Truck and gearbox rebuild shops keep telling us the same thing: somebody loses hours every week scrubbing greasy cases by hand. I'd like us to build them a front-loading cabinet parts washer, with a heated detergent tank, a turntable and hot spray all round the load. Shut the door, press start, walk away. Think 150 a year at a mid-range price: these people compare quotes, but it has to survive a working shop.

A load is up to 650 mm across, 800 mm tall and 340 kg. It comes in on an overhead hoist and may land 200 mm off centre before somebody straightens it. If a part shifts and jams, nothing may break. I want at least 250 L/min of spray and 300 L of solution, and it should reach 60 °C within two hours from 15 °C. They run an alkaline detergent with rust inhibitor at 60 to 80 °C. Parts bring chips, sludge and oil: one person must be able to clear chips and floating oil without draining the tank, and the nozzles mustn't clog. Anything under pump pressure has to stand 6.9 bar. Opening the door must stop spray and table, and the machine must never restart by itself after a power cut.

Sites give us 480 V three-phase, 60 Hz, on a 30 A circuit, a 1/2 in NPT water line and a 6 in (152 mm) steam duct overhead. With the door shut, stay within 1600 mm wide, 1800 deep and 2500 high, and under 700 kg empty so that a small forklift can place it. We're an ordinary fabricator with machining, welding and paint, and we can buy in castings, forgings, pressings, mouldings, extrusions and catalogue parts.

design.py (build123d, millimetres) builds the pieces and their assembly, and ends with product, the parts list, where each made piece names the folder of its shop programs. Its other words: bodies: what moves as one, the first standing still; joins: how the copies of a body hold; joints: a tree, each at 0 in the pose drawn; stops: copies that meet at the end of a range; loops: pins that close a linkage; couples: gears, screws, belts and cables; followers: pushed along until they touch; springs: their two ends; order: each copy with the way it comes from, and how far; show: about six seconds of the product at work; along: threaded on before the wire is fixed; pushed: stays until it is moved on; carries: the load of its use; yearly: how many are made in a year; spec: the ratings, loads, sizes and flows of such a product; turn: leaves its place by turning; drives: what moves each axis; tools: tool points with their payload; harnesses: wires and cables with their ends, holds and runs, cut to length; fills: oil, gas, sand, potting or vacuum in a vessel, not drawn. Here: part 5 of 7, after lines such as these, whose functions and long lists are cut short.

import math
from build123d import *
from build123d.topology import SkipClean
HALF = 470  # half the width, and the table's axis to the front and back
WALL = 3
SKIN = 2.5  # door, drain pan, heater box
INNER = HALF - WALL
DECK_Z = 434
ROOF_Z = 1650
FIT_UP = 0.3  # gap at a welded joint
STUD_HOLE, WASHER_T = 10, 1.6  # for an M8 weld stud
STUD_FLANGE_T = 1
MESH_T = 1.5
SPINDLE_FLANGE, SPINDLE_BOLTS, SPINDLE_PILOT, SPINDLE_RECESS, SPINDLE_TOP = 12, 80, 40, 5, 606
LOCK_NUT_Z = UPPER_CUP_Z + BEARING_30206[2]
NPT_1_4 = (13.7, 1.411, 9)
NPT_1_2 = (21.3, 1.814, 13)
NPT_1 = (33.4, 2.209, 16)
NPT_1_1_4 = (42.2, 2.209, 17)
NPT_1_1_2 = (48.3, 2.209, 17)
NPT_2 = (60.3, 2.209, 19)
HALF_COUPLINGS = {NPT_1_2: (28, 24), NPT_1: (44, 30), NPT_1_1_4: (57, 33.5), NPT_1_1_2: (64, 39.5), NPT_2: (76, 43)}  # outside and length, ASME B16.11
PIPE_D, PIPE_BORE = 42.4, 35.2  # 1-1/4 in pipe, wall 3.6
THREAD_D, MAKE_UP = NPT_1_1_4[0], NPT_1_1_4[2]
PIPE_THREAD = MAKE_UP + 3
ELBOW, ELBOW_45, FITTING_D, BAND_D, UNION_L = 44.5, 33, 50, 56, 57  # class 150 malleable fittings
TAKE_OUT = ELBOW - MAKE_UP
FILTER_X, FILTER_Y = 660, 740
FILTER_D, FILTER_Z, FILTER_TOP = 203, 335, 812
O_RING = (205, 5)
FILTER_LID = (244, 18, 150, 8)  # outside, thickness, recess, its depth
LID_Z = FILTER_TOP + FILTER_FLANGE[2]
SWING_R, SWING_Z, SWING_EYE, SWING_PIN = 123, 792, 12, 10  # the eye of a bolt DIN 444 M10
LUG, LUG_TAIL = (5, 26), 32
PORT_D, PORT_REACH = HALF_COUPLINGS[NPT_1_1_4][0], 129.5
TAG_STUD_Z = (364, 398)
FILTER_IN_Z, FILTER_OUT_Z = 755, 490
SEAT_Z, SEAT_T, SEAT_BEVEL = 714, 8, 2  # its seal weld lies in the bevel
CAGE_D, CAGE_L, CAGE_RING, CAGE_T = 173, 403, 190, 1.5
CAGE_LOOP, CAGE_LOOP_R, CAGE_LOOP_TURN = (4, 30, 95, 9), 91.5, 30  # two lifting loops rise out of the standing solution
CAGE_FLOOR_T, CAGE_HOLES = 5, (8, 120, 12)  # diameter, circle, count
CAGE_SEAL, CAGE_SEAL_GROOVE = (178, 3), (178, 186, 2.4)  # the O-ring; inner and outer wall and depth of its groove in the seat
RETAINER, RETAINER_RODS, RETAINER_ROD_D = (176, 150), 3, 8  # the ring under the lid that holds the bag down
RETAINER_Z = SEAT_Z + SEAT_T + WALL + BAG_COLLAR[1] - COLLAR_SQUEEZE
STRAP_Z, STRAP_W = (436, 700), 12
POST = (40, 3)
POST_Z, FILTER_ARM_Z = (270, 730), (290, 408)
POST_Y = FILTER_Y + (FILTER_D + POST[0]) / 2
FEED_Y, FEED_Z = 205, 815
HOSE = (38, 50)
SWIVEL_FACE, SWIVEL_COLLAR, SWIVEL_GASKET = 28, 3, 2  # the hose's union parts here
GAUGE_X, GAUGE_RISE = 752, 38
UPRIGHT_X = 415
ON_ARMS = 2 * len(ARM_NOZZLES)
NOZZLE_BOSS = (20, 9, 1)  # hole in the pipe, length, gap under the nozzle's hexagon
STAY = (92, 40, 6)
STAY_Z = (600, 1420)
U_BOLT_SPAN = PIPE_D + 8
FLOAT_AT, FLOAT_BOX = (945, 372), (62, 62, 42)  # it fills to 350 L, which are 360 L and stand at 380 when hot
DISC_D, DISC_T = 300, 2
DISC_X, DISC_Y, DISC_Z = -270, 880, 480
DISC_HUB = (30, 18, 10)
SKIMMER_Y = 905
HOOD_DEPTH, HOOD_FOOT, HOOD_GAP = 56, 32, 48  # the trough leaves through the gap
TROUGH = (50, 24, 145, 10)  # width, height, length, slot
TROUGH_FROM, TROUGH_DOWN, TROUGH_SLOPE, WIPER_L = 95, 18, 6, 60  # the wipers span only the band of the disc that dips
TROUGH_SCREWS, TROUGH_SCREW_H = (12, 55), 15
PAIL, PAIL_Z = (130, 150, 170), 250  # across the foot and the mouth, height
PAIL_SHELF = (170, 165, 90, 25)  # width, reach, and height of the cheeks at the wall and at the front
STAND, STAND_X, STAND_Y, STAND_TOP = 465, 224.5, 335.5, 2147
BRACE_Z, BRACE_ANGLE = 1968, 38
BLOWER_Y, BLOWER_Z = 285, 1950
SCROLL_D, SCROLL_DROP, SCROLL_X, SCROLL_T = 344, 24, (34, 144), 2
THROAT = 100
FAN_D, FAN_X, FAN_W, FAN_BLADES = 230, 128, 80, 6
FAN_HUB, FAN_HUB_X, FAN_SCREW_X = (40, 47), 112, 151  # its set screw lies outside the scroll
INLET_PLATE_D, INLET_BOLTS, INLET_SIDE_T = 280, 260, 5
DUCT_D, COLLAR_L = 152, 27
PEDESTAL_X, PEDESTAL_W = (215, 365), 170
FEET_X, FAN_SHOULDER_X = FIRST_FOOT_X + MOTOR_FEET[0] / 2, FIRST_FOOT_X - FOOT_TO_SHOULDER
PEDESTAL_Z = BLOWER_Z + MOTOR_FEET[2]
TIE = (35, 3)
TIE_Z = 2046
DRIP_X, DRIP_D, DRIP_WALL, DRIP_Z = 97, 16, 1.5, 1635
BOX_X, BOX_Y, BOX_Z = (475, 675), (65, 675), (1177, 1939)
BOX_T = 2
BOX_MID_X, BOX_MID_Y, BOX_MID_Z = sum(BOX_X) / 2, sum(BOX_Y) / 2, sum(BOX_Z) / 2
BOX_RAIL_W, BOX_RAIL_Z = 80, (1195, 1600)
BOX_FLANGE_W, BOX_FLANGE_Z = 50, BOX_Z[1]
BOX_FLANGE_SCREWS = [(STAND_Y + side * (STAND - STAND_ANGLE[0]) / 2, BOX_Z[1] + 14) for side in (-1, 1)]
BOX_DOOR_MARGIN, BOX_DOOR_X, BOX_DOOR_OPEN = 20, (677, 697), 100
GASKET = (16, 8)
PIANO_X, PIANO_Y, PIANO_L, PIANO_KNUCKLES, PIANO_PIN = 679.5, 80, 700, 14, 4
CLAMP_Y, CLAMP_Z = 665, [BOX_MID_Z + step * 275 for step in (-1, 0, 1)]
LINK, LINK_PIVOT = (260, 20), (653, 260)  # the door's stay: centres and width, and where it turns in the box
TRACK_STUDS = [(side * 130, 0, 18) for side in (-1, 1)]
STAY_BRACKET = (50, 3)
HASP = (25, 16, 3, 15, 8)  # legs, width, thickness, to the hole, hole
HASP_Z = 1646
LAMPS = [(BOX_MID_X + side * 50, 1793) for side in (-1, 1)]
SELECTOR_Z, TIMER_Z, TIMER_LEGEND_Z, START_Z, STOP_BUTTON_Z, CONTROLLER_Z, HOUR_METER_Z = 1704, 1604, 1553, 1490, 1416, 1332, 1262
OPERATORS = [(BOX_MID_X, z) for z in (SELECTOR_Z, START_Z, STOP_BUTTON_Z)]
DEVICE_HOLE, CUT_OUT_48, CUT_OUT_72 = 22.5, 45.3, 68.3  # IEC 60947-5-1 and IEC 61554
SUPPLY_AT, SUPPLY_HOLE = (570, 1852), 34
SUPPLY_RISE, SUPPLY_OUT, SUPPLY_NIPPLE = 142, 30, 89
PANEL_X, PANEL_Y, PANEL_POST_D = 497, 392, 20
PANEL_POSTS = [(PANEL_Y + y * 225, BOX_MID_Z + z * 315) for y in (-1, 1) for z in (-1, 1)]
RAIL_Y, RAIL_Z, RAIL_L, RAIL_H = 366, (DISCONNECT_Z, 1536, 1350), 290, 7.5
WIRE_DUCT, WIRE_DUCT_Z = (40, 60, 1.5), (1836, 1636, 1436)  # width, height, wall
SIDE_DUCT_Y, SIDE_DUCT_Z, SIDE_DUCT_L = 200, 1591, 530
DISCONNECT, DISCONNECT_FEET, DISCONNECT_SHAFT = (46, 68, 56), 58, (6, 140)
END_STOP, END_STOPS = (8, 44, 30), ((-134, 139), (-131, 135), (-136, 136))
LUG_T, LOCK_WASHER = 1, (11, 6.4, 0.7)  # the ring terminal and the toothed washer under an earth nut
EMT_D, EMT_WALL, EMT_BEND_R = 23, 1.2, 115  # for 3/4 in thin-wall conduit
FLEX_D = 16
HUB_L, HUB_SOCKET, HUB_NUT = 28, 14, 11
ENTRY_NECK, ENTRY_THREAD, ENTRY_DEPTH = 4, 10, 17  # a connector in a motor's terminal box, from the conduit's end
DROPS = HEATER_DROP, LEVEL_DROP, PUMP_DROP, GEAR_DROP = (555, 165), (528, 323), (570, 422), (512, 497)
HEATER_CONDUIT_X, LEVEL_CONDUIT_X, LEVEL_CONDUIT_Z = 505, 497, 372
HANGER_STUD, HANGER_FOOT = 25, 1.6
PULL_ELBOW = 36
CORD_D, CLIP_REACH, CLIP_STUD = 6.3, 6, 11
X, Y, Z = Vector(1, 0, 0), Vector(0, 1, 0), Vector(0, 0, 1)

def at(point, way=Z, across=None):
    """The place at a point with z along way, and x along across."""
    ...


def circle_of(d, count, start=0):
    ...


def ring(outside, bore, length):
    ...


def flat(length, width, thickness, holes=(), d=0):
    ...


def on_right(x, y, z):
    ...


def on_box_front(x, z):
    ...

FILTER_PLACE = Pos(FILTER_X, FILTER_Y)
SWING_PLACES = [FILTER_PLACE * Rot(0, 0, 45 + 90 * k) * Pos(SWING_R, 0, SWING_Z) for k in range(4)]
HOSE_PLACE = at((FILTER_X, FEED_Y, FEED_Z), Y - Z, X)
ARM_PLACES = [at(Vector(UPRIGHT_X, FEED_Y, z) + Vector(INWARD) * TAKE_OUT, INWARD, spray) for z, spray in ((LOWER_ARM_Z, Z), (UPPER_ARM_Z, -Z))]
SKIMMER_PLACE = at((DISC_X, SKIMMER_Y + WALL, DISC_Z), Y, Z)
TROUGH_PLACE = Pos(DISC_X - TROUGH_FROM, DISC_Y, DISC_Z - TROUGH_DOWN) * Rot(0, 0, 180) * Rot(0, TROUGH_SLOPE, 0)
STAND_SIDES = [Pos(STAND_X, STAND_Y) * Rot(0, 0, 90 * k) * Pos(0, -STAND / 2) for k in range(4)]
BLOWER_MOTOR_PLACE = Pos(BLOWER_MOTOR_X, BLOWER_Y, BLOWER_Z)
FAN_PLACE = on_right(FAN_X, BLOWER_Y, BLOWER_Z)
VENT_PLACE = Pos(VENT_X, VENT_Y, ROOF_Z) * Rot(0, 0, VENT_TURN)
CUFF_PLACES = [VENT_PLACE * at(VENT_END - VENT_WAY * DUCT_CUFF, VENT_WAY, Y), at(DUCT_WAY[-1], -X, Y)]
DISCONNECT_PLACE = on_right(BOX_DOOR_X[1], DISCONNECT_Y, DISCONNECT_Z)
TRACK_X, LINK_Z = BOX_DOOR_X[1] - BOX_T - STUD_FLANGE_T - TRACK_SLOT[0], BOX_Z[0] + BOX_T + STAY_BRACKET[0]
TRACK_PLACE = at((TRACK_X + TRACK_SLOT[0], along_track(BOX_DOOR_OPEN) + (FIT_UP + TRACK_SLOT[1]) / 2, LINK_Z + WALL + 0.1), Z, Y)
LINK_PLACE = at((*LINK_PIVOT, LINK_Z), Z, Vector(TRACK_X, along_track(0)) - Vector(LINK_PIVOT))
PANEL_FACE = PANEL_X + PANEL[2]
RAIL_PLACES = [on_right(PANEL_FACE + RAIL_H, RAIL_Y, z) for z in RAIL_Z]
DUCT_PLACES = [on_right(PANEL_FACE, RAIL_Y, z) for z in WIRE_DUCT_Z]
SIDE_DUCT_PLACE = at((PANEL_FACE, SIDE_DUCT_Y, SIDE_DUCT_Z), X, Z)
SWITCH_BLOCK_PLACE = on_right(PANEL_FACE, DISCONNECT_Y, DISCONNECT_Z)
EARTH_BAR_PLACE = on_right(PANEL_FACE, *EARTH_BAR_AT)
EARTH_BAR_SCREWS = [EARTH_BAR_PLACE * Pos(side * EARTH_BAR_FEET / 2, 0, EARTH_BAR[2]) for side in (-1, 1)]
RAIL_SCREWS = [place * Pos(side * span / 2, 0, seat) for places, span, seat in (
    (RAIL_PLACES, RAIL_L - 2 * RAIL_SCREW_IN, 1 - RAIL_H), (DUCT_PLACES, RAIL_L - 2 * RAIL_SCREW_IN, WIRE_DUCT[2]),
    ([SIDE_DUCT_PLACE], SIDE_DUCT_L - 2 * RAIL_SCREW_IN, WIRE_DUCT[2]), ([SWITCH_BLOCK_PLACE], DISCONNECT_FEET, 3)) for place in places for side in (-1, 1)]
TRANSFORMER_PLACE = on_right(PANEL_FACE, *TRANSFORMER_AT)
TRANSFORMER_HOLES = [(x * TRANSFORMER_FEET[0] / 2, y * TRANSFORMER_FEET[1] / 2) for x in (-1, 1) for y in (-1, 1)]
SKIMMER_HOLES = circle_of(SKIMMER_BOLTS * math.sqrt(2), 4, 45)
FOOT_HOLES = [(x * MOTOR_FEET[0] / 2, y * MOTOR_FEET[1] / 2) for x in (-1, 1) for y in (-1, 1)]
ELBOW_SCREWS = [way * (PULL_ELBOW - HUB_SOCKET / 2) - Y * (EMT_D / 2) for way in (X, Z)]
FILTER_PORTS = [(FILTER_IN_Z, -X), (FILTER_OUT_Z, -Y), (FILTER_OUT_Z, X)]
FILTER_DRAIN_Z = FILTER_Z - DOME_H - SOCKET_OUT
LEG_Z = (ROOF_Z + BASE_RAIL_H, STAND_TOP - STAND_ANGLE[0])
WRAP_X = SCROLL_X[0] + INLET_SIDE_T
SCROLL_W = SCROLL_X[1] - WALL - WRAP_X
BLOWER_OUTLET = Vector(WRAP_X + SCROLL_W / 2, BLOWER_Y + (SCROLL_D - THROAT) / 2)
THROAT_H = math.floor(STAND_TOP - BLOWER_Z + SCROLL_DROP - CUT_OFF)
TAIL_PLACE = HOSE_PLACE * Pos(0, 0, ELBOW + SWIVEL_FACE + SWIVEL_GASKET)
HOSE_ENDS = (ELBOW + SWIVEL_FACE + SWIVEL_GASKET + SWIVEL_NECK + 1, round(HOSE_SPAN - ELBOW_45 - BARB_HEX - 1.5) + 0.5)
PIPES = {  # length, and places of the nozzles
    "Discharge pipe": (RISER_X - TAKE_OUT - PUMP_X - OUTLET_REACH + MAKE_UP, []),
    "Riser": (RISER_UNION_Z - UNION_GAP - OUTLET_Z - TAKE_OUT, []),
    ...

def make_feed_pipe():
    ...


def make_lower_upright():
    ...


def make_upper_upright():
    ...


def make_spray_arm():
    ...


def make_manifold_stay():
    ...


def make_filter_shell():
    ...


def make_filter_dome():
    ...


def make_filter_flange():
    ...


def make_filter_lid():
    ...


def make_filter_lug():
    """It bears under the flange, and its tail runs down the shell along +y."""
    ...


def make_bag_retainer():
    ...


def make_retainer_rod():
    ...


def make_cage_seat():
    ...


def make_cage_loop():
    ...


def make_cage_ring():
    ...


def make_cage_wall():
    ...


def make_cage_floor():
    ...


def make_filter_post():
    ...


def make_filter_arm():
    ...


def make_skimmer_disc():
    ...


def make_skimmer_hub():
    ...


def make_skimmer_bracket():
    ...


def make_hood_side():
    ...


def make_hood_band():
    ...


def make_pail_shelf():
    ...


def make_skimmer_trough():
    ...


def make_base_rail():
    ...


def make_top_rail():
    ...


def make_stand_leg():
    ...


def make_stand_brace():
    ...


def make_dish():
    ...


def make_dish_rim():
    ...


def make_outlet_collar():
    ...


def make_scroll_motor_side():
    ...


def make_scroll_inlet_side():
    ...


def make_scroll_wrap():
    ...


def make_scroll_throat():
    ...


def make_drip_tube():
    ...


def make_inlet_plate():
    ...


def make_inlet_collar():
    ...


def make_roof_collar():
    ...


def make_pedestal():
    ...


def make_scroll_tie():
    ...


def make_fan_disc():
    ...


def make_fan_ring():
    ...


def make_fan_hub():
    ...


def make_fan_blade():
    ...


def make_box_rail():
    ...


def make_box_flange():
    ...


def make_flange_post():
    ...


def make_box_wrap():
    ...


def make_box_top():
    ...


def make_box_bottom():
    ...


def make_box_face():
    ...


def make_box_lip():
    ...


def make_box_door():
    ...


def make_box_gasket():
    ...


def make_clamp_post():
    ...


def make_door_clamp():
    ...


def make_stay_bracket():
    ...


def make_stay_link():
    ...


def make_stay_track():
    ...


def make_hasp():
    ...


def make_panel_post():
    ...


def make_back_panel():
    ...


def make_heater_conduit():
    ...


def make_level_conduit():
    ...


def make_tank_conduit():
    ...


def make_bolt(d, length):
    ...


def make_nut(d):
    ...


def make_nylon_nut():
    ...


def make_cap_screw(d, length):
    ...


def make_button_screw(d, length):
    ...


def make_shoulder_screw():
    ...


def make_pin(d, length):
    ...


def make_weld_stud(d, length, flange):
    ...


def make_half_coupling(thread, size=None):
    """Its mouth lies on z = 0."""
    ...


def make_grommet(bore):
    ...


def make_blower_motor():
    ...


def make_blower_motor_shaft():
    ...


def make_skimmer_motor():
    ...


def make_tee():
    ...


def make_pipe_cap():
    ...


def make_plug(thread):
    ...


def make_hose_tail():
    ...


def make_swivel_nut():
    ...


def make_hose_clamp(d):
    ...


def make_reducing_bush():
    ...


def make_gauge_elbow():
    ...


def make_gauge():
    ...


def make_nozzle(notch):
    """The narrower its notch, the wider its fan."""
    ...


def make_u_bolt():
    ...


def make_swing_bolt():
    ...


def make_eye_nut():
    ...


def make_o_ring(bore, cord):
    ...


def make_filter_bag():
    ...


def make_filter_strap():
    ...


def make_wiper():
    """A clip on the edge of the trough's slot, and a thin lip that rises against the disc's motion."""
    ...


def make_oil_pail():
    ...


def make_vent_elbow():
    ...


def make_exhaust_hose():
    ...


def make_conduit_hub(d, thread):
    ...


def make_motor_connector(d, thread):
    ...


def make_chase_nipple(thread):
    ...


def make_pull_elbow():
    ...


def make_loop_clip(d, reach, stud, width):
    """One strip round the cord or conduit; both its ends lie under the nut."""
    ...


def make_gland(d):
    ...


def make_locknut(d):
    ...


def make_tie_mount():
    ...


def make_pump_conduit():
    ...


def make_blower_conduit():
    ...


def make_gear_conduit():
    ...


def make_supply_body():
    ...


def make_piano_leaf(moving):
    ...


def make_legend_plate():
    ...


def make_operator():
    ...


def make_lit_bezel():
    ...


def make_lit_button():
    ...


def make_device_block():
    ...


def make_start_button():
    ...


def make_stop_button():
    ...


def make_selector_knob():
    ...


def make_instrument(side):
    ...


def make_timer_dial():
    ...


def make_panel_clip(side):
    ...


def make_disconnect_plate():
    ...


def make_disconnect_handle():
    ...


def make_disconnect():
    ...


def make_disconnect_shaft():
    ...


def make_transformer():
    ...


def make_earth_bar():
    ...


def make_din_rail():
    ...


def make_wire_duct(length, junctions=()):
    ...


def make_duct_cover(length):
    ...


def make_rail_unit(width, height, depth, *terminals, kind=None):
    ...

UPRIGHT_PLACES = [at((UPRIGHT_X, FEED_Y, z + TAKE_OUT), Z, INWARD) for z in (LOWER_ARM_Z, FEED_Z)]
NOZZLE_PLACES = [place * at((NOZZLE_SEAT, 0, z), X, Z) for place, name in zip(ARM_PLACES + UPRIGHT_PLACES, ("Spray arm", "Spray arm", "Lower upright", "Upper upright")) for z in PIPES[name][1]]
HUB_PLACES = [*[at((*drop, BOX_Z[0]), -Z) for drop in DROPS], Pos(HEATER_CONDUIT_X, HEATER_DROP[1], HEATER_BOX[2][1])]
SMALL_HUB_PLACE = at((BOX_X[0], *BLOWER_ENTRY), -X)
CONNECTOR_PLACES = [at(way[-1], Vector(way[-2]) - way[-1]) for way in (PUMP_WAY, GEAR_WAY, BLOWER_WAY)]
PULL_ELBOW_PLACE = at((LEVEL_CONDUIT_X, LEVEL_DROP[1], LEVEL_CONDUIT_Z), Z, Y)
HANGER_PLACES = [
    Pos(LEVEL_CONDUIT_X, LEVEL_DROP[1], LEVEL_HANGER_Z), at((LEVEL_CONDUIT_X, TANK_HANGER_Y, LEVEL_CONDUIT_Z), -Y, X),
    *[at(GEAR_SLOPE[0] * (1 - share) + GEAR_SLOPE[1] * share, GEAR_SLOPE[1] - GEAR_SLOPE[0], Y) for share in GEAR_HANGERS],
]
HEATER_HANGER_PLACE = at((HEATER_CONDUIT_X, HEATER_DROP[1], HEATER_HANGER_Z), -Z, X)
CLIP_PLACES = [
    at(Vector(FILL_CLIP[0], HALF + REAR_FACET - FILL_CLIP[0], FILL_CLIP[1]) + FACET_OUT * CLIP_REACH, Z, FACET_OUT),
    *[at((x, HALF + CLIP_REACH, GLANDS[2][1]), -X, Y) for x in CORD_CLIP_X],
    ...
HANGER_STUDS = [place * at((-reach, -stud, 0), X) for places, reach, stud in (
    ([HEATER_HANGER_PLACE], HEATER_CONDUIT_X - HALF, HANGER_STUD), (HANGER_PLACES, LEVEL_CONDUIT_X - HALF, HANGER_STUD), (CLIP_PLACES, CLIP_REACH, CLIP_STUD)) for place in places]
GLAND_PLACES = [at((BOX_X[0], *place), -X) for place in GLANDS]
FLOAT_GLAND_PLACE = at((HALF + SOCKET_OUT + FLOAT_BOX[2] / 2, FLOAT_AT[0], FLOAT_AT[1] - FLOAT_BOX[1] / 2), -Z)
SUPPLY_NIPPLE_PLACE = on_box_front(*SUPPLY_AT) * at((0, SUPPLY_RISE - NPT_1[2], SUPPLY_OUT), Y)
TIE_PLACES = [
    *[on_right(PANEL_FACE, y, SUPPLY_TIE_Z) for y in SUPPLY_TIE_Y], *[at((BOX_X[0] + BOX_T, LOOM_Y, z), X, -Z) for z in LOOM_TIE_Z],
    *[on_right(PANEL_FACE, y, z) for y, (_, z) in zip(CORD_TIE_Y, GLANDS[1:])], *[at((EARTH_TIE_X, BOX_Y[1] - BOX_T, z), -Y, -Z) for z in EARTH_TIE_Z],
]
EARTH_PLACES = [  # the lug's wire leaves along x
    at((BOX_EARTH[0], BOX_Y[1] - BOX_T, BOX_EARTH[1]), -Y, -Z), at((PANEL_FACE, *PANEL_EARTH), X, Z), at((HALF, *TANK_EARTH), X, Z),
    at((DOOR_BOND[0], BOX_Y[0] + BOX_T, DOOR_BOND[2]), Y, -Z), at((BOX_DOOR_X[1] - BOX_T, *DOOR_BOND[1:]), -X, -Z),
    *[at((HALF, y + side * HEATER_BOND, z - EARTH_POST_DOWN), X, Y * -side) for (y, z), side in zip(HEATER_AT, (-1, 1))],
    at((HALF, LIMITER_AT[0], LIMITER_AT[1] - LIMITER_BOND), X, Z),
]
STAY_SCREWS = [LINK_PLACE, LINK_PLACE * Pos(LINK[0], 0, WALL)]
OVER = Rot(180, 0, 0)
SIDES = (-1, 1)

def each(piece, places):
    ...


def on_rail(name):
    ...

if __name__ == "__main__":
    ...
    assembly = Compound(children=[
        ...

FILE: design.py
        TAIL_PLACE * Pos(0, 0, -SWIVEL_GASKET) * ring(44, 32, SWIVEL_GASKET),  # Swivel gasket-1
        TAIL_PLACE * make_hose_tail(),  # Hose tail-1
        TAIL_PLACE * make_swivel_nut(),  # Swivel nut-1
        HOSE_PLACE * Pos(0, 0, HOSE_ENDS[0]) * ring(HOSE[1], HOSE[0], HOSE_ENDS[1] - HOSE_ENDS[0]),  # Pressure hose-1
        *each(make_hose_clamp(HOSE[1]), [HOSE_PLACE * Pos(0, 0, z) for z in (HOSE_ENDS[0] + STRAP_W, HOSE_ENDS[1] - 2 * STRAP_W)]),  # Hose clamp
        Pos(UPRIGHT_X, FEED_Y, FEED_Z) * make_tee(),  # Manifold tee-1
        at((FILTER_X, FEED_Y, FEED_Z), X, Y - Z) * make_tee(),  # Tee-1
        at((UPRIGHT_X + TAKE_OUT, FEED_Y, FEED_Z), X) * make_feed_pipe(),  # Feed pipe-1
        at((INNER, FEED_Y, FEED_Z), X) * make_grommet(PIPE_D),  # Pipe grommet-1
        at((FILTER_X + ELBOW, FEED_Y, FEED_Z), X) * make_reducing_bush(),  # Reducing bush-1
        Pos(GAUGE_X, FEED_Y, FEED_Z) * make_gauge_elbow(),  # Gauge elbow-1
        Pos(GAUGE_X, FEED_Y, FEED_Z + GAUGE_RISE) * make_gauge(),  # Gauge-1
        UPRIGHT_PLACES[0] * make_lower_upright(),  # Lower upright-1
        UPRIGHT_PLACES[1] * make_upper_upright(),  # Upper upright-1
        *each(make_spray_arm(), ARM_PLACES),  # Spray arm
        *each(make_pipe_cap(), [place * Pos(0, 0, PIPES["Spray arm"][0] - MAKE_UP) for place in ARM_PLACES]),  # Pipe cap
        *each(make_half_coupling(NPT_1_4, (NOZZLE_BOSS[0] - FIT_UP, NOZZLE_BOSS[1])), [place * Pos(0, 0, -NOZZLE_BOSS[2]) for place in NOZZLE_PLACES]),  # Nozzle boss
        *each(make_nozzle(3), NOZZLE_PLACES[:ON_ARMS]),  # Nozzle
        *each(make_nozzle(2), NOZZLE_PLACES[ON_ARMS:]),  # Side nozzle
        *each(make_manifold_stay(), [at((INNER - STAY[0] / 2, FEED_Y + PIPE_D / 2, z), Y, X) for z in STAY_Z]),  # Manifold stay
        *each(make_u_bolt(), [Pos(UPRIGHT_X, FEED_Y, z) for z in STAY_Z]),  # U bolt
        *each(make_nylon_nut(), [at((UPRIGHT_X + side * U_BOLT_SPAN / 2, FEED_Y + PIPE_D / 2 + STAY[2], z), Y) for z in STAY_Z for side in SIDES]),  # U bolt nut

        FILTER_PLACE * Pos(0, 0, FILTER_Z) * make_filter_shell(),  # Filter shell-1
        FILTER_PLACE * Pos(0, 0, FILTER_Z) * make_filter_dome(),  # Filter dome-1
        FILTER_PLACE * Pos(0, 0, FILTER_TOP) * make_filter_flange(),  # Filter flange-1
        FILTER_PLACE * Pos(0, 0, LID_Z) * make_filter_lid(),  # Filter lid-1
        FILTER_PLACE * Pos(0, 0, RETAINER_Z) * make_bag_retainer(),  # Bag retainer-1
        *each(make_retainer_rod(), [FILTER_PLACE * Pos(x, y, RETAINER_Z + WALL) for x, y in circle_of(sum(RETAINER) / 2, RETAINER_RODS)]),  # Retainer rod
        FILTER_PLACE * Pos(0, 0, LID_Z - 0.4 * O_RING[1]) * make_o_ring(*O_RING),  # Lid seal-1
        *each(make_half_coupling(NPT_1_1_4), [FILTER_PLACE * at(way * PORT_REACH + Z * z, way) for z, way in FILTER_PORTS]),  # Filter port
        FILTER_PLACE * on_right(PORT_REACH, 0, FILTER_OUT_Z) * make_plug(NPT_1_1_4),  # Port plug-1
        FILTER_PLACE * Pos(0, 0, FILTER_DRAIN_Z) * OVER * make_plug(NPT_1_2),  # Filter drain plug-1
        *each(make_weld_stud(6, 12, 12), [FILTER_PLACE * at((0, -FILTER_D / 2, z), -Y) for z in TAG_STUD_Z]),  # Tag stud
        *each(make_filter_lug(), [place * at((0, side * ((SWING_EYE + LUG[0]) / 2 + 0.5), 0), Y, X) for place in SWING_PLACES for side in SIDES]),  # Filter lug
        *each(make_pin(SWING_PIN, 24), [place * at((0, 12, 0), Y) for place in SWING_PLACES]),  # Swing pin
        *each(make_swing_bolt(), SWING_PLACES),  # Swing bolt
        *each(make_eye_nut(), [place * Pos(0, 0, LID_Z + FILTER_LID[1] - SWING_Z) * Rot(0, 0, turn) for place, turn in zip(SWING_PLACES, (60, 0, -25, 60))]),  # Eye nut
        FILTER_PLACE * Pos(0, 0, SEAT_Z) * make_cage_seat(),  # Cage seat-1
        FILTER_PLACE * Pos(0, 0, SEAT_Z + SEAT_T - CAGE_SEAL_GROOVE[2] / 2) * make_o_ring(*CAGE_SEAL),  # Cage seal-1
        FILTER_PLACE * Pos(0, 0, SEAT_Z + SEAT_T) * make_cage_ring(),  # Cage ring-1
        *each(make_cage_loop(), [FILTER_PLACE * place * at((0, 0, SEAT_Z + SEAT_T + WALL), Z, Y) for place in PolarLocations(CAGE_LOOP_R, 2, CAGE_LOOP_TURN)]),  # Cage loop
        FILTER_PLACE * Pos(0, 0, SEAT_Z + SEAT_T - CAGE_L) * make_cage_wall(),  # Cage wall-1
        FILTER_PLACE * Pos(0, 0, SEAT_Z + SEAT_T - CAGE_L - CAGE_FLOOR_T) * make_cage_floor(),  # Cage floor-1
        FILTER_PLACE * Pos(0, 0, SEAT_Z + SEAT_T + WALL) * make_filter_bag(),  # Filter bag-1
        Pos(FILTER_X, POST_Y, sum(POST_Z) / 2) * make_filter_post(),  # Filter post-1
        *each(make_filter_arm(), [on_right((HALF + FILTER_X - POST[0] / 2) / 2, POST_Y, z) for z in FILTER_ARM_Z]),  # Filter arm
        *each(make_filter_strap(), [FILTER_PLACE * Pos(0, 0, z) * Rot(0, turn, 0) for z, turn in zip(STRAP_Z, (180, 0))]),  # Filter strap

        at((DISC_X, DISC_Y - DISC_T / 2, DISC_Z), Y, Z) * make_skimmer_disc(),  # Skimmer disc-1
        at((DISC_X, DISC_Y + DISC_T / 2, DISC_Z), Y, Z) * make_skimmer_hub(),  # Skimmer hub-1
        Pos(DISC_X, SKIMMER_Y, DECK_Z) * make_skimmer_bracket(),  # Skimmer bracket-1
        SKIMMER_PLACE * make_skimmer_motor(),  # Skimmer motor-1
        SKIMMER_PLACE * Pos(0, 0, 20) * make_pin(DISC_HUB[2], 50),  # Skimmer motor shaft-1
        *each(make_button_screw(5, 10), [SKIMMER_PLACE * Pos(x, y, -WALL) * OVER for x, y in SKIMMER_HOLES]),  # Skimmer screw
        TROUGH_PLACE * make_skimmer_trough(),  # Skimmer trough-1
        *each(make_button_screw(5, 10), [TROUGH_PLACE * at((x, MESH_T - TROUGH[0] / 2, TROUGH_SCREW_H), Y) for x in TROUGH_SCREWS]),  # Trough screw
        *each(make_nut(5), [TROUGH_PLACE * at((x, -WALL - TROUGH[0] / 2, TROUGH_SCREW_H), -Y) for x in TROUGH_SCREWS]),  # Trough nut
        *each(make_wiper(), [TROUGH_PLACE * Pos(WIPER_L / 2, 0, 0) * Rot(0, 0, turn) for turn in (0, 180)]),  # Wiper
        Pos(DISC_X, SKIMMER_Y - HOOD_DEPTH, DECK_Z) * Rot(0, 0, 180) * make_hood_side(),  # Hood side-1
        Pos(DISC_X, SKIMMER_Y - HOOD_DEPTH, DECK_Z) * make_hood_band(),  # Hood band-1
        Pos(-HALF, DISC_Y, PAIL_Z - SKIN) * make_pail_shelf(),  # Pail shelf-1
        Pos(-HALF - PAIL_SHELF[1] / 2, DISC_Y, PAIL_Z) * make_oil_pail(),  # Oil pail-1

        *each(make_base_rail(), [side * Pos(0, 0, ROOF_Z) for side in STAND_SIDES]),  # Base rail
        *each(make_stand_leg(), [side * Pos(-STAND / 2, 0, sum(LEG_Z) / 2) for side in STAND_SIDES]),  # Stand leg
        *each(make_top_rail(), [side * Pos(0, 0, STAND_TOP) * Rot(0, 180, 0) for side in STAND_SIDES]),  # Top rail
        on_right(STAND_X + STAND / 2, STAND_Y, BRACE_Z) * Rot(0, 0, BRACE_ANGLE) * make_stand_brace(),  # Stand brace-1
        Pos(STAND_X, STAND_Y, STAND_TOP) * make_dish(),  # Dish-1
        Pos(STAND_X, STAND_Y, STAND_TOP) * make_dish_rim(),  # Dish rim-1
        Pos(BLOWER_OUTLET + Z * (STAND_TOP + WALL)) * make_outlet_collar(),  # Outlet collar-1
        on_right(SCROLL_X[0], BLOWER_Y, BLOWER_Z) * make_scroll_inlet_side(),  # Scroll inlet side-1
        on_right(SCROLL_X[1] - WALL, BLOWER_Y, BLOWER_Z) * make_scroll_motor_side(),  # Scroll motor side-1
        on_right(WRAP_X, BLOWER_Y, BLOWER_Z - SCROLL_DROP) * make_scroll_wrap(),  # Scroll wrap-1
        Pos(WRAP_X + SCROLL_W / 2, BLOWER_Y + (SCROLL_D + SCROLL_T) / 2 - THROAT, STAND_TOP - THROAT_H) * make_scroll_throat(),  # Scroll throat-1
        Pos(DRIP_X, BLOWER_Y, DRIP_Z) * make_drip_tube(),  # Drip tube-1
        Pos(DRIP_X, BLOWER_Y, ROOF_Z - WALL) * make_grommet(DRIP_D),  # Drip grommet-1
        on_right(SCROLL_X[0] - WALL, BLOWER_Y, BLOWER_Z) * make_inlet_plate(),  # Inlet plate-1
        on_right(SCROLL_X[0] - WALL - COLLAR_L, BLOWER_Y, BLOWER_Z) * make_inlet_collar(),  # Inlet collar-1
        *each(make_button_screw(5, 8), [at((SCROLL_X[0] - WALL, BLOWER_Y + y, BLOWER_Z + z), -X) for y, z in circle_of(INLET_BOLTS, 4, 45)]),  # Inlet screw
        Pos(sum(PEDESTAL_X) / 2, BLOWER_Y, PEDESTAL_Z) * make_pedestal(),  # Pedestal-1
        *each(make_scroll_tie(), [Pos((SCROLL_X[1] + PEDESTAL_X[0]) / 2, BLOWER_Y + side * (PEDESTAL_W - TIE[1]) / 2, TIE_Z) for side in SIDES]),  # Scroll tie
        BLOWER_MOTOR_PLACE * make_blower_motor(),  # Blower motor-1
        on_right(FAN_SHOULDER_X, BLOWER_Y, BLOWER_Z) * make_blower_motor_shaft(),  # Blower motor shaft-1
        *each(make_bolt(8, 20), [Pos(FEET_X + x, BLOWER_Y + y, PEDESTAL_Z + WALL) for x, y in FOOT_HOLES]),  # Foot bolt
        *each(ring(16, 8.4, WASHER_T), [at((FEET_X + x, BLOWER_Y + y, PEDESTAL_Z - 4), -Z) for x, y in FOOT_HOLES]),  # Foot washer
        *each(make_nylon_nut(), [at((FEET_X + x, BLOWER_Y + y, PEDESTAL_Z - 4 - WASHER_T), -Z) for x, y in FOOT_HOLES]),  # Foot nut
        FAN_PLACE * make_fan_disc(),  # Fan disc-1
        on_right(FAN_HUB_X, BLOWER_Y, BLOWER_Z) * make_fan_hub(),  # Fan hub-1
        *each(make_fan_blade(), [FAN_PLACE * Rot(0, 0, 360 * (k + 0.5) / FAN_BLADES) for k in range(FAN_BLADES)]),  # Fan blade
        FAN_PLACE * Pos(0, 0, -FAN_W - SCROLL_T) * make_fan_ring(),  # Fan ring-1
        VENT_PLACE * make_roof_collar(),  # Roof collar-1
        VENT_PLACE * make_vent_elbow(),  # Vent elbow-1
        Location() * make_exhaust_hose(),  # Exhaust hose-1
        *each(make_hose_clamp(DUCT_D + 3), [place * Pos(0, 0, STRAP_W / 2) for place in CUFF_PLACES]),  # Duct clamp

        *each(make_box_rail(), [on_right(HALF, BOX_MID_Y, z) for z in BOX_RAIL_Z]),  # Box rail
        on_right(HALF, BOX_MID_Y, BOX_FLANGE_Z) * make_box_flange(),  # Box flange-1
        *each(make_flange_post(), [on_right(STAND_X + STAND / 2, y, z) for y, z in BOX_FLANGE_SCREWS]),  # Flange post
        *each(ring(16, 8.4, WASHER_T), [on_right(BOX_X[0], y, z) for y, z in BOX_FLANGE_SCREWS]),  # Flange washer
        *each(make_cap_screw(8, 16), [on_right(BOX_X[0] + WASHER_T, y, z) for y, z in BOX_FLANGE_SCREWS]),  # Flange screw
        Location() * make_box_wrap(),  # Box wrap-1
        Pos(0, 0, BOX_Z[1] - BOX_T) * make_box_top(),  # Box top-1
        Pos(0, 0, BOX_Z[0]) * make_box_bottom(),  # Box bottom-1
        on_right(BOX_X[1] - BOX_T, BOX_MID_Y, BOX_MID_Z) * make_box_face(),  # Box face-1
        *each(make_box_lip(), [on_right(BOX_X[1], BOX_MID_Y, BOX_MID_Z) * Rot(0, 0, turn) for turn in (0, 180)]),  # Box lip
        on_right(BOX_DOOR_X[1], BOX_MID_Y, BOX_MID_Z) * make_box_door(),  # Box door-1
        on_right(BOX_DOOR_X[1] - BOX_T - GASKET[1], BOX_MID_Y, BOX_MID_Z) * make_box_gasket(),  # Box gasket-1
        Pos(PIANO_X, PIANO_Y, BOX_MID_Z - PIANO_L / 2) * make_piano_leaf(False),  # Box hinge leaf-1
        Pos(PIANO_X, PIANO_Y, BOX_MID_Z - PIANO_L / 2) * make_piano_leaf(True),  # Box door leaf-1
        Pos(PIANO_X, PIANO_Y, BOX_MID_Z + PIANO_L / 2) * make_pin(PIANO_PIN, PIANO_L),  # Box hinge pin-1
        *each(make_clamp_post(), [on_right(BOX_X[1], CLAMP_Y, z) for z in CLAMP_Z]),  # Clamp post
        *each(make_door_clamp(), [on_right(BOX_DOOR_X[1], CLAMP_Y, z) for z in CLAMP_Z]),  # Door clamp
        *each(make_button_screw(6, 16), [on_right(BOX_DOOR_X[1] + SKIN, CLAMP_Y, z) for z in CLAMP_Z]),  # Clamp screw
        on_right(*LINK_PIVOT, LINK_Z - STAY_BRACKET[0] / 2) * make_stay_bracket(),  # Stay bracket-1
        LINK_PLACE * make_stay_link(),  # Stay link-1
        TRACK_PLACE * make_stay_track(),  # Stay track-1
        *each(make_weld_stud(6, 12, 12), [TRACK_PLACE * at(Vector(stud) - Y * STUD_FLANGE_T, Y) for stud in TRACK_STUDS]),  # Track stud
        *each(make_nut(6), [TRACK_PLACE * at(Vector(stud) + Y * WALL, Y) for stud in TRACK_STUDS]),  # Track nut
        *each(make_shoulder_screw(), STAY_SCREWS),  # Stay screw
        *each(make_nut(6), [place * Pos(0, 0, -WALL) * OVER for place in STAY_SCREWS]),  # Stay nut
        *each(make_hasp(), [at((BOX_X[1] + HASP[3], BOX_Y[1] - BOX_DOOR_MARGIN + HASP[3], HASP_Z + side / 2), Z * side, way) for side, way in zip(SIDES, (X, Y))]),  # Hasp
        *each(make_legend_plate(), [on_box_front(x, z) for x, z in LAMPS + OPERATORS[:1]]),  # Legend plate
        on_box_front(BOX_MID_X, START_Z) * ring(38, DEVICE_HOLE, 1),  # Start washer-1
        on_box_front(BOX_MID_X, STOP_BUTTON_Z) * make_legend_plate(),  # Stop plate-1
        on_box_front(BOX_MID_X, TIMER_LEGEND_Z) * flat(60, 28, 1),  # Timer plate-1
        *each(make_lit_bezel(), [on_box_front(x, z) for x, z in LAMPS]),  # Lit bezel
        *each(make_lit_button(), [on_box_front(x, z) for x, z in LAMPS]),  # Lit button
        *each(make_device_block(), [on_box_front(x, z) * Pos(0, 0, -BOX_T) for x, z in LAMPS]),  # Lamp block
        on_box_front(BOX_MID_X, SELECTOR_Z) * Pos(0, 0, -BOX_T) * make_device_block(),  # Selector block-1
        *each(make_device_block(), [on_box_front(x, z) * Pos(0, 0, -BOX_T) for x, z in OPERATORS[1:]]),  # Contact block
        on_box_front(BOX_MID_X, SELECTOR_Z) * make_operator(),  # Selector-1
        on_box_front(BOX_MID_X, SELECTOR_Z) * make_selector_knob(),  # Selector knob-1
        on_box_front(BOX_MID_X, START_Z) * make_operator(),  # Start bezel-1
        on_box_front(BOX_MID_X, START_Z) * make_start_button(),  # Start button-1
        on_box_front(BOX_MID_X, STOP_BUTTON_Z) * make_operator(),  # Stop bezel-1
        on_box_front(BOX_MID_X, STOP_BUTTON_Z) * make_stop_button(),  # Stop button-1
        on_box_front(BOX_MID_X, TIMER_Z) * make_instrument(72),  # Timer-1
        on_box_front(BOX_MID_X, TIMER_Z) * make_timer_dial(),  # Timer dial-1
        on_box_front(BOX_MID_X, TIMER_Z) * Pos(0, 0, -BOX_T) * make_panel_clip(68),  # Timer clip-1
        on_box_front(BOX_MID_X, CONTROLLER_Z) * make_instrument(48),  # Temperature controller-1
        on_box_front(BOX_MID_X, HOUR_METER_Z) * make_instrument(48),  # Hour meter-1
        *each(make_panel_clip(45), [on_box_front(BOX_MID_X, z) * Pos(0, 0, -BOX_T) for z in (CONTROLLER_Z, HOUR_METER_Z)]),  # Meter clip
        DISCONNECT_PLACE * make_disconnect_plate(),  # Disconnect plate-1
        DISCONNECT_PLACE * make_disconnect_handle(),  # Disconnect handle-1
        DISCONNECT_PLACE * Pos(0, 0, -BOX_T) * OVER * make_locknut(22),  # Disconnect nut-1
        SWITCH_BLOCK_PLACE * make_disconnect(),  # Disconnect-1
        SWITCH_BLOCK_PLACE * Pos(0, 0, DISCONNECT[2]) * make_disconnect_shaft(),  # Disconnect shaft-1
        on_box_front(*SUPPLY_AT) * make_supply_body(),  # Supply body-1
        SUPPLY_NIPPLE_PLACE * ring(NPT_1[0], 26.6, SUPPLY_NIPPLE),  # Supply nipple-1
        on_box_front(*SUPPLY_AT) * Pos(0, 0, -BOX_T) * OVER * make_chase_nipple(NPT_1[0]),  # Supply bushing-1
        TRANSFORMER_PLACE * make_transformer(),  # Transformer-1
        *each(make_button_screw(5, 8), [TRANSFORMER_PLACE * Pos(x, y, 2) for x, y in TRANSFORMER_HOLES]),  # Transformer screw
        *each(make_panel_post(), [on_right(BOX_X[0] + BOX_T, y, z) for y, z in PANEL_POSTS]),  # Panel post
        on_right(PANEL_X, PANEL_Y, BOX_MID_Z) * make_back_panel(),  # Back panel-1
        *each(make_button_screw(6, 16), [on_right(PANEL_FACE, y, z) for y, z in PANEL_POSTS]),  # Panel screw
        *each(make_din_rail(), RAIL_PLACES),  # DIN rail
        *each(make_wire_duct(RAIL_L), DUCT_PLACES),  # Wire duct
        *each(make_duct_cover(RAIL_L), DUCT_PLACES),  # Duct cover
        SIDE_DUCT_PLACE * make_wire_duct(SIDE_DUCT_L, [z - SIDE_DUCT_Z for z in WIRE_DUCT_Z]),  # Side duct-1
        SIDE_DUCT_PLACE * make_duct_cover(SIDE_DUCT_L),  # Side duct cover-1
        *each(make_button_screw(4, 8), RAIL_SCREWS),  # Rail screw
        *on_rail("Master relay"),  # Master relay
        *on_rail("Control breaker"),  # Control breaker
        *on_rail("Transformer breaker"),  # Transformer breaker
        *on_rail("Pump overload"),  # Pump overload
        *on_rail("Table overload"),  # Table overload
        *on_rail("Blower overload"),  # Blower overload
        *on_rail("Heater breaker"),  # Heater breaker
        *on_rail("Week clock"),  # Week clock
        *on_rail("Relay"),  # Relay
        *on_rail("Delay relay"),  # Delay relay
        *on_rail("Motor contactor"),  # Motor contactor
        *on_rail("Heater contactor"),  # Heater contactor
        *on_rail("Terminal block"),  # Terminal block
        *each(make_rail_unit(*END_STOP, 1), [rail * Pos(x, 0) for rail, ends in zip(RAIL_PLACES, END_STOPS) for x in ends]),  # End stop
        *each(make_tie_mount(), TIE_PLACES),  # Tie mount
        EARTH_BAR_PLACE * make_earth_bar(),  # Earth bar-1
        *each(make_button_screw(4, 16), EARTH_BAR_SCREWS),  # Earth bar screw
        *each(make_weld_stud(6, 12, 12), EARTH_PLACES),  # Earth stud
        *each(ring(*LOCK_WASHER), [place * Pos(0, 0, STUD_FLANGE_T + LUG_T) for place in EARTH_PLACES]),  # Earth washer
        *each(make_nut(6), [place * Pos(0, 0, STUD_FLANGE_T + LUG_T + LOCK_WASHER[2]) for place in EARTH_PLACES]),  # Earth nut

        Location() * make_heater_conduit(),  # Heater conduit-1
        Location() * make_level_conduit(),  # Level conduit-1
        at((LEVEL_CONDUIT_X, LEVEL_DROP[1] + PULL_ELBOW - HUB_SOCKET, LEVEL_CONDUIT_Z), Y) * make_tank_conduit(),  # Tank conduit-1
        PULL_ELBOW_PLACE * make_pull_elbow(),  # Pull elbow-1
        *each(make_pin(5, 5), [PULL_ELBOW_PLACE * at(place - Y * 5, -Y) for place in ELBOW_SCREWS]),  # Elbow screw
        *each(make_loop_clip(EMT_D, LEVEL_CONDUIT_X - HALF, HANGER_STUD, 20), HANGER_PLACES),  # Conduit hanger
        HEATER_HANGER_PLACE * make_loop_clip(EMT_D, HEATER_CONDUIT_X - HALF, HANGER_STUD, 20),  # Long hanger-1
        *each(make_loop_clip(CORD_D, CLIP_REACH, CLIP_STUD, 12), CLIP_PLACES),  # Cord clip
        *each(make_gland(16), [*GLAND_PLACES, FLOAT_GLAND_PLACE]),  # Gland

        *each(make_locknut(16), [place * Pos(0, 0, -BOX_T) * OVER for place in GLAND_PLACES]),  # Gland nut
        *each(make_weld_stud(6, 12, 12), HANGER_STUDS),  # Hanger stud
        *each(make_nut(6), [place * Pos(0, 0, STUD_FLANGE_T + HANGER_FOOT) for place in HANGER_STUDS]),  # Hanger nut
        Location() * make_pump_conduit(),  # Pump conduit-1
        Location() * make_blower_conduit(),  # Blower conduit-1
        Location() * make_gear_conduit(),  # Gear conduit-1
        *each(make_conduit_hub(EMT_D, 25), HUB_PLACES),  # Conduit hub
        *each(make_chase_nipple(25), [place * Pos(0, 0, -wall) * OVER for place, wall in zip(HUB_PLACES, len(DROPS) * [BOX_T] + [SKIN])]),  # Chase nipple
        SMALL_HUB_PLACE * make_conduit_hub(FLEX_D, 16),  # Small hub-1
        SMALL_HUB_PLACE * Pos(0, 0, -BOX_T) * OVER * make_chase_nipple(16),  # Small nipple-1
        *each(make_motor_connector(EMT_D, 25), CONNECTOR_PLACES[:2]),  # Motor connector
        CONNECTOR_PLACES[2] * make_motor_connector(FLEX_D, 20),  # Small connector-1
    ])


def thread(male, size, start, way, length=None):
    end = Vector(start) + Vector(way) * (length or size[2])
    return {"male": male, "d": size[0], "pitch": size[1], "from": list(Vector(start)), "to": list(end)}


def male(size, length=None):
    return thread(True, size, (0, 0, 0), -Z, length)


def cable_entry(size, conduit_end=(0, 0, 0), way=-Z, is_male=False):
    return thread(is_male, size, Vector(conduit_end) + way * ENTRY_NECK, way, ENTRY_THREAD if is_male else ENTRY_DEPTH - ENTRY_NECK)


def mouths(reach, *ways):
    return [thread(False, NPT_1_1_4, way * reach, -way, MAKE_UP + 1) for way in ways]


def pipe_threads(name):
    return [thread(True, NPT_1_1_4, (0, 0, z), way, PIPE_THREAD) for z, way in ((0, Z), (PIPES[name][0], -Z))]


def made(material, finish, *names, **more):
    return {name: {"folder": name.lower().replace(" ", "_"), "material": material, "finish": finish, **more} for name in names}


def bought(name, material, finish, grams, *threads, **more):
    return {"bought": name, "material": material, "finish": finish, "grams": grams, **({"threads": list(threads)} if threads else {}), **more}


def stainless(name, *pieces, finish="stainless steel"):
    return {piece: {"bought": f"{name} stainless", "material": STAINLESS, "finish": finish} for piece in pieces}


def half_coupling(name, size):
    outside, length = HALF_COUPLINGS[size]
    grams = round(0.00785 * math.pi / 4 * (outside ** 2 - (size[0] - size[1]) ** 2) * length)
    return bought(f"forged steel half coupling {name} NPT, class 3000", STEEL, PAINT, grams, thread(False, size, ORIGIN, -Z, length))


STEEL, SHEET, STAINLESS, IRON = "mild steel S235", "steel DC01", "stainless steel 304", "cast iron"
PAINT, STAND_PAINT, BLOWER_PAINT, BLACK_PIPE, BLACK = "#8e9ca6 paint", "#726e67 paint", "#58585b paint", "#3b3633 paint", "black plastic"
BARE = "steel"
PIPE_PAINT = {"Feed pipe": PAINT, "Outlet nipple": PAINT, "Riser": BLACK_PIPE, "Upper riser": BLACK_PIPE, "Close nipple": BLACK_PIPE}
M5, M6, M8, M10, M16, M20, M22, M25, M30 = (5, 0.8), (6, 1), (8, 1.25), (10, 1.5), (16, 1.5), (20, 1.5), (22, 1), (25, 1.5), (30, 1.5)
ORIGIN = (0, 0, 0)
HINGE_UNIT = "weld-on barrel hinge, 20 across and 120 long, steel pin, brass ring"
LATCH_UNIT = "toggle latch 150 x 44, wire bail, zinc steel, 2500 N"
DRAIN_UNIT = "ball valve 1-1/2 NPT, male and female, lever"
LOWER_BEARING = "taper roller bearing 30208, 40 x 80 x 19.75"
UPPER_BEARING = "taper roller bearing 30206, 30 x 62 x 17.25"
FOOT_UNIT = "self-aligning ball bearing 1204, 20 x 47 x 14, stainless"
GEAR_UNIT = "in-line gear motor 0.12 kW, 240:1, 7.1 rpm, 140 N m, 480 V, flange 160"
WHEEL_UNIT = "drive wheel 160 x 40, grooved NBR tyre on an iron centre, bore 20"
PUMP_UNIT = "vertical immersion pump on a cover plate, 284 L/min at 4.1 bar, with induction motor 3.7 kW, 3500 rpm, 480 V"
SKIMMER_UNIT = "gear motor 70 square, 15 W, 7 rpm, 3 N m, 115 V"
BLOWER_UNIT = "induction motor NEMA 56 on feet, 0.37 kW, 3450 rpm, 480 V"
PIANO_UNIT = "weld-on piano hinge 32 x 2, 700 long, steel, with a stainless pin that draws out"
SELECTOR_UNIT = "panel selector switch 22 mm, 3 positions, maintained"
START_UNIT = "industrial push button 22 mm, momentary, raised"
LIT_UNIT = "illuminated push button 22 mm, momentary, raised"
STOP_UNIT = "emergency stop button 22 mm, 40 mm head, pull release"
TIMER_UNIT = "dial timer 72 x 72, 0 to 30 min, one timed and one instantaneous contact, 115 V 5 A"
HANDLE_UNIT = "rotary disconnect switch handle 72 x 72, for padlock"
DISCONNECT_UNIT = "disconnect switch 3-pole, 600 V 40 A, with door shaft"

PIECES = {
    # Only the outside is coated. What the solution wets is bare steel, oiled for transport; the detergent's inhibitor keeps it from rusting.
    **made(STEEL, PAINT, "Tank floor", "Tank front", "Left wall", "Right wall", "Tank back", "Cabinet back", "Roof", "Sill", "Deck", "Basket lid", "Sludge lid",
           "Door shell", "Door top", "Door ledge", "Door skirt", "Filter shell", "Filter dome", "Filter flange", "Filter lid", inside=BARE),
    **made(STEEL, BARE, "Upstand", "Jamb", "Header", "Table beam", "Cross beam", "Drain pan", "Pan panel", "Panel handle", "Deck bar", "Deck rib", "Basket rail", "Basket stop", "Lid cleat",
           "Spindle boss", "Drive shelf", "Manifold stay", "Door stile", "Buffer pad", "Lifting boss", "Bag retainer", "Retainer rod", "Cage seat",
           "Table centre", "Table rim", "Spoke", "Inner bar", "Middle bar", "Outer bar"),
    **made(STEEL, PAINT, "Lid handle", "Heater box end", "Heater box top", "Heater box floor", "Heater box frame", "Heater cover", "Door rest", "Door stop", "Hinge block",
           "Latch pad", "Catch pad", "Switch pad", "Striker", "Drive stool", "Stool flange", "Stool cover", "Jack boss", "Roof collar", "Box rail", "Clamp post", "Panel post", "Hasp",
           "Filter lug", "Filter post", "Filter arm"),
    **made(STEEL, BLOWER_PAINT, "Scroll inlet side", "Scroll motor side", "Scroll wrap", "Scroll throat", "Drip tube", "Inlet plate", "Inlet collar", "Fan disc", "Fan hub", "Fan blade", "Fan ring"),
    **made(STEEL, "#4d403a paint", "Skid", "Front skid"),
    **made(STEEL, STAND_PAINT, "Base rail", "Stand leg", "Top rail", "Stand brace", "Dish", "Dish rim", "Outlet collar", "Pedestal", "Scroll tie", "Flange post"),
    **made(SHEET, PAINT, "Box wrap", "Box top", "Box bottom", "Box face", "Box lip", "Box door"),
    **made(SHEET, "white paint", "Back panel"),
    **made(STEEL, PAINT, "Heater conduit", "Level conduit", "Tank conduit", "Box flange", "Stay bracket", "Pail shelf"),
    **made(STEEL, "zinc steel", "Door clamp", "Stay link", "Stay track"),
    **made(STAINLESS, "stainless steel", "Chip basket", "Basket end", "Basket handle", "Front handle", "Door handle", "Hub cap", "Drive sleeve", "Drive shaft", "Drive arm", "Foot housing", "Drive spring", "Spring seat",
           "Cage ring", "Cage wall", "Cage floor", "Cage loop", "Skimmer disc", "Skimmer hub", "Skimmer bracket", "Skimmer trough", "Hood side", "Hood band"),
    **made(STAINLESS, "stainless steel", "Spindle", threads=[thread(True, M30, (0, 0, SPINDLE_TOP), -Z, SPINDLE_TOP - LOCK_NUT_Z + 2)]),
    **made(IRON, IRON, "Table hub"),
    **made("aluminium 5052-H32", "#55565a paint", "Badge", "Notice plate"),
    **made("foam", "black foam", "Box gasket", "Cover gasket"),
    **{name: made(STEEL, PIPE_PAINT.get(name, BARE), name, threads=pipe_threads(name))[name] for name in PIPES},

    # The screws and plain nuts of the table, its drive, the blower, the skimmer, the door switch and the stay go on with thread lock.
    **stainless("ISO4032 M4", "Tongue nut"),
    **stainless("ISO4032 M5", "Trough nut"),
    **stainless("ISO4032 M6", "Hanger nut", "Earth nut", "Stay nut", "Track nut", "Buffer nut"),
    **stainless("ISO4032 M8", "Stud nut"),
    **stainless("ISO4032 M10", "Jack nut"),
    **stainless("ISO7040 M8", "U bolt nut", "Foot nut", "Striker nut"),
    **stainless("ISO7089 M4", "Tongue washer"),
    **stainless("ISO7089 M8", "Stud washer", "Foot washer", "Flange washer"),
    **stainless("ISO7089 M20", "Arm washer"),
    **stainless("ISO4017 M6x20", "Housing bolt"),
    **stainless("ISO4017 M8x16", "Handle bolt"),
    **stainless("ISO4017 M8x20", "Gear motor bolt", "Foot bolt"),
    **stainless("ISO4017 M10x25", "Table bolt"),
    **stainless("ISO4017 M10x70", "Jack screw"),
    **stainless("ISO4017 M12x20", "Blanking bolt"),
    **stainless("ISO4026 M5x5", "Elbow screw"),
    **stainless("ISO4026 M8x10", "Set screw"),
    **stainless("ISO4762 M4x35", "Switch screw"),
    **stainless("ISO4762 M8x16", "Flange screw"),
    **stainless("ISO4762 M8x25", "Spindle screw"),
    **stainless("ISO7380 M4x8", "Rail screw"),
    **stainless("ISO7380 M4x12", "Tongue screw"),
    **stainless("ISO7380 M4x16", "Earth bar screw"),
    **stainless("ISO7380 M5x8", "Inlet screw", "Transformer screw", "Stool screw"),
    **stainless("ISO7380 M5x10", "Skimmer screw", "Trough screw"),
    **stainless("ISO7380 M5x10", "Cover screw", finish=PAINT),
    **stainless("ISO7380 M6x10", "Latch screw", "Catch screw"),
    **stainless("ISO7380 M6x16", "Clamp screw", "Panel screw"),
    "Cover spacer": bought("spacer ring 5.3 x 10 x 2, stainless", STAINLESS, "stainless steel", 0.9),
    "Pivot screw": bought("shoulder screw 10 x 16, M8, ISO 7379, stainless", STAINLESS, "stainless steel", 24, thread(True, M8, (0, 0, -2.8), -Z, 10.2)),
    "Stay screw": bought("shoulder screw M6 x 3, DIN 923, stainless", STAINLESS, "stainless steel", 6, male(M6, 9)),
    **{name: bought("large-flange weld stud M6 x 12, steel 4.8", STEEL, "steel", 3, thread(True, M6, (0, 0, 1), Z, 11)) for name in ("Hanger stud", "Track stud")},
    "Tag stud": bought("large-flange weld pin 6 x 12, plain, steel", STEEL, PAINT, 3),
    "Earth bar": bought("brass earth bar, 12 ways of 10 mm2", "brass", "brass", 95),
    "Earth stud": bought("large-flange earthing weld stud M6 x 12, coppered steel", STEEL, "copper", 3, thread(True, M6, (0, 0, 1), Z, 11)),
    "Earth washer": bought("toothed lock washer M6, DIN 6798 A, stainless", STAINLESS, "stainless steel", 0.4),
    **{name: bought("weld stud M8 x 20, ISO 13918 PT, steel 4.8", STEEL, "steel", 8, thread(True, M8, (0, 0, 1), Z, 19)) for name in ("Weld stud", "Striker stud")},
    "Striker washer": bought("heavy washer 8.4 x 30 x 4, stainless", STAINLESS, "stainless steel", 20),
    "Heater coupling": half_coupling("2", NPT_2),
    "Drain coupling": half_coupling("1-1/2", NPT_1_1_2),
    "Filter port": half_coupling("1-1/4", NPT_1_1_4),
    "Float coupling": half_coupling("1", NPT_1),
    "Overflow coupling": half_coupling("1", NPT_1),
    "Overflow elbow": bought("butt-weld elbow 90 degrees, 42.4 x 3.6, long radius", STEEL, BARE, 260),
    "Small coupling": half_coupling("1/2", NPT_1_2),
    "Fill elbow": bought("butt-weld elbow 90 degrees, 26.9 x 2.9, long radius", STEEL, BARE, 100),
    "Nozzle boss": bought("steel weld bung 1/4 NPT for a 20 mm hole", STEEL, BARE, 12, thread(False, NPT_1_4, ORIGIN, -Z, NOZZLE_BOSS[1])),
    "Heater": bought("screw-plug immersion heater 2 NPT, 480 V 6000 W", STAINLESS, "stainless steel", 2400, male(NPT_2)),
    "Temperature limiter": bought("thermal cut-out 95 C, 3-pole, manual reset, twin outgoing terminals, 480 V 25 A, in a pocket 1/2 NPT", STAINLESS, "stainless steel", 260, male(NPT_1_2)),
    "Probe": bought("temperature probe Pt100, 6 x 150, 1/2 NPT, with a screened PTFE lead insulated for 600 V", STAINLESS, "stainless steel", 110, male(NPT_1_2)),
    "Float switch": bought("side-entry float switch 1 NPT with junction box, 115 V 1 A", STAINLESS, PAINT, 500, male(NPT_1),
                           thread(False, M16, (0, -FLOAT_BOX[1] / 2, FLOAT_BOX[2] / 2), Y, 12)),
    "Low water switch": bought("side-entry float switch 1/2 NPT with cord, 115 V 1 A", STAINLESS, "stainless steel", 110, male(NPT_1_2)),
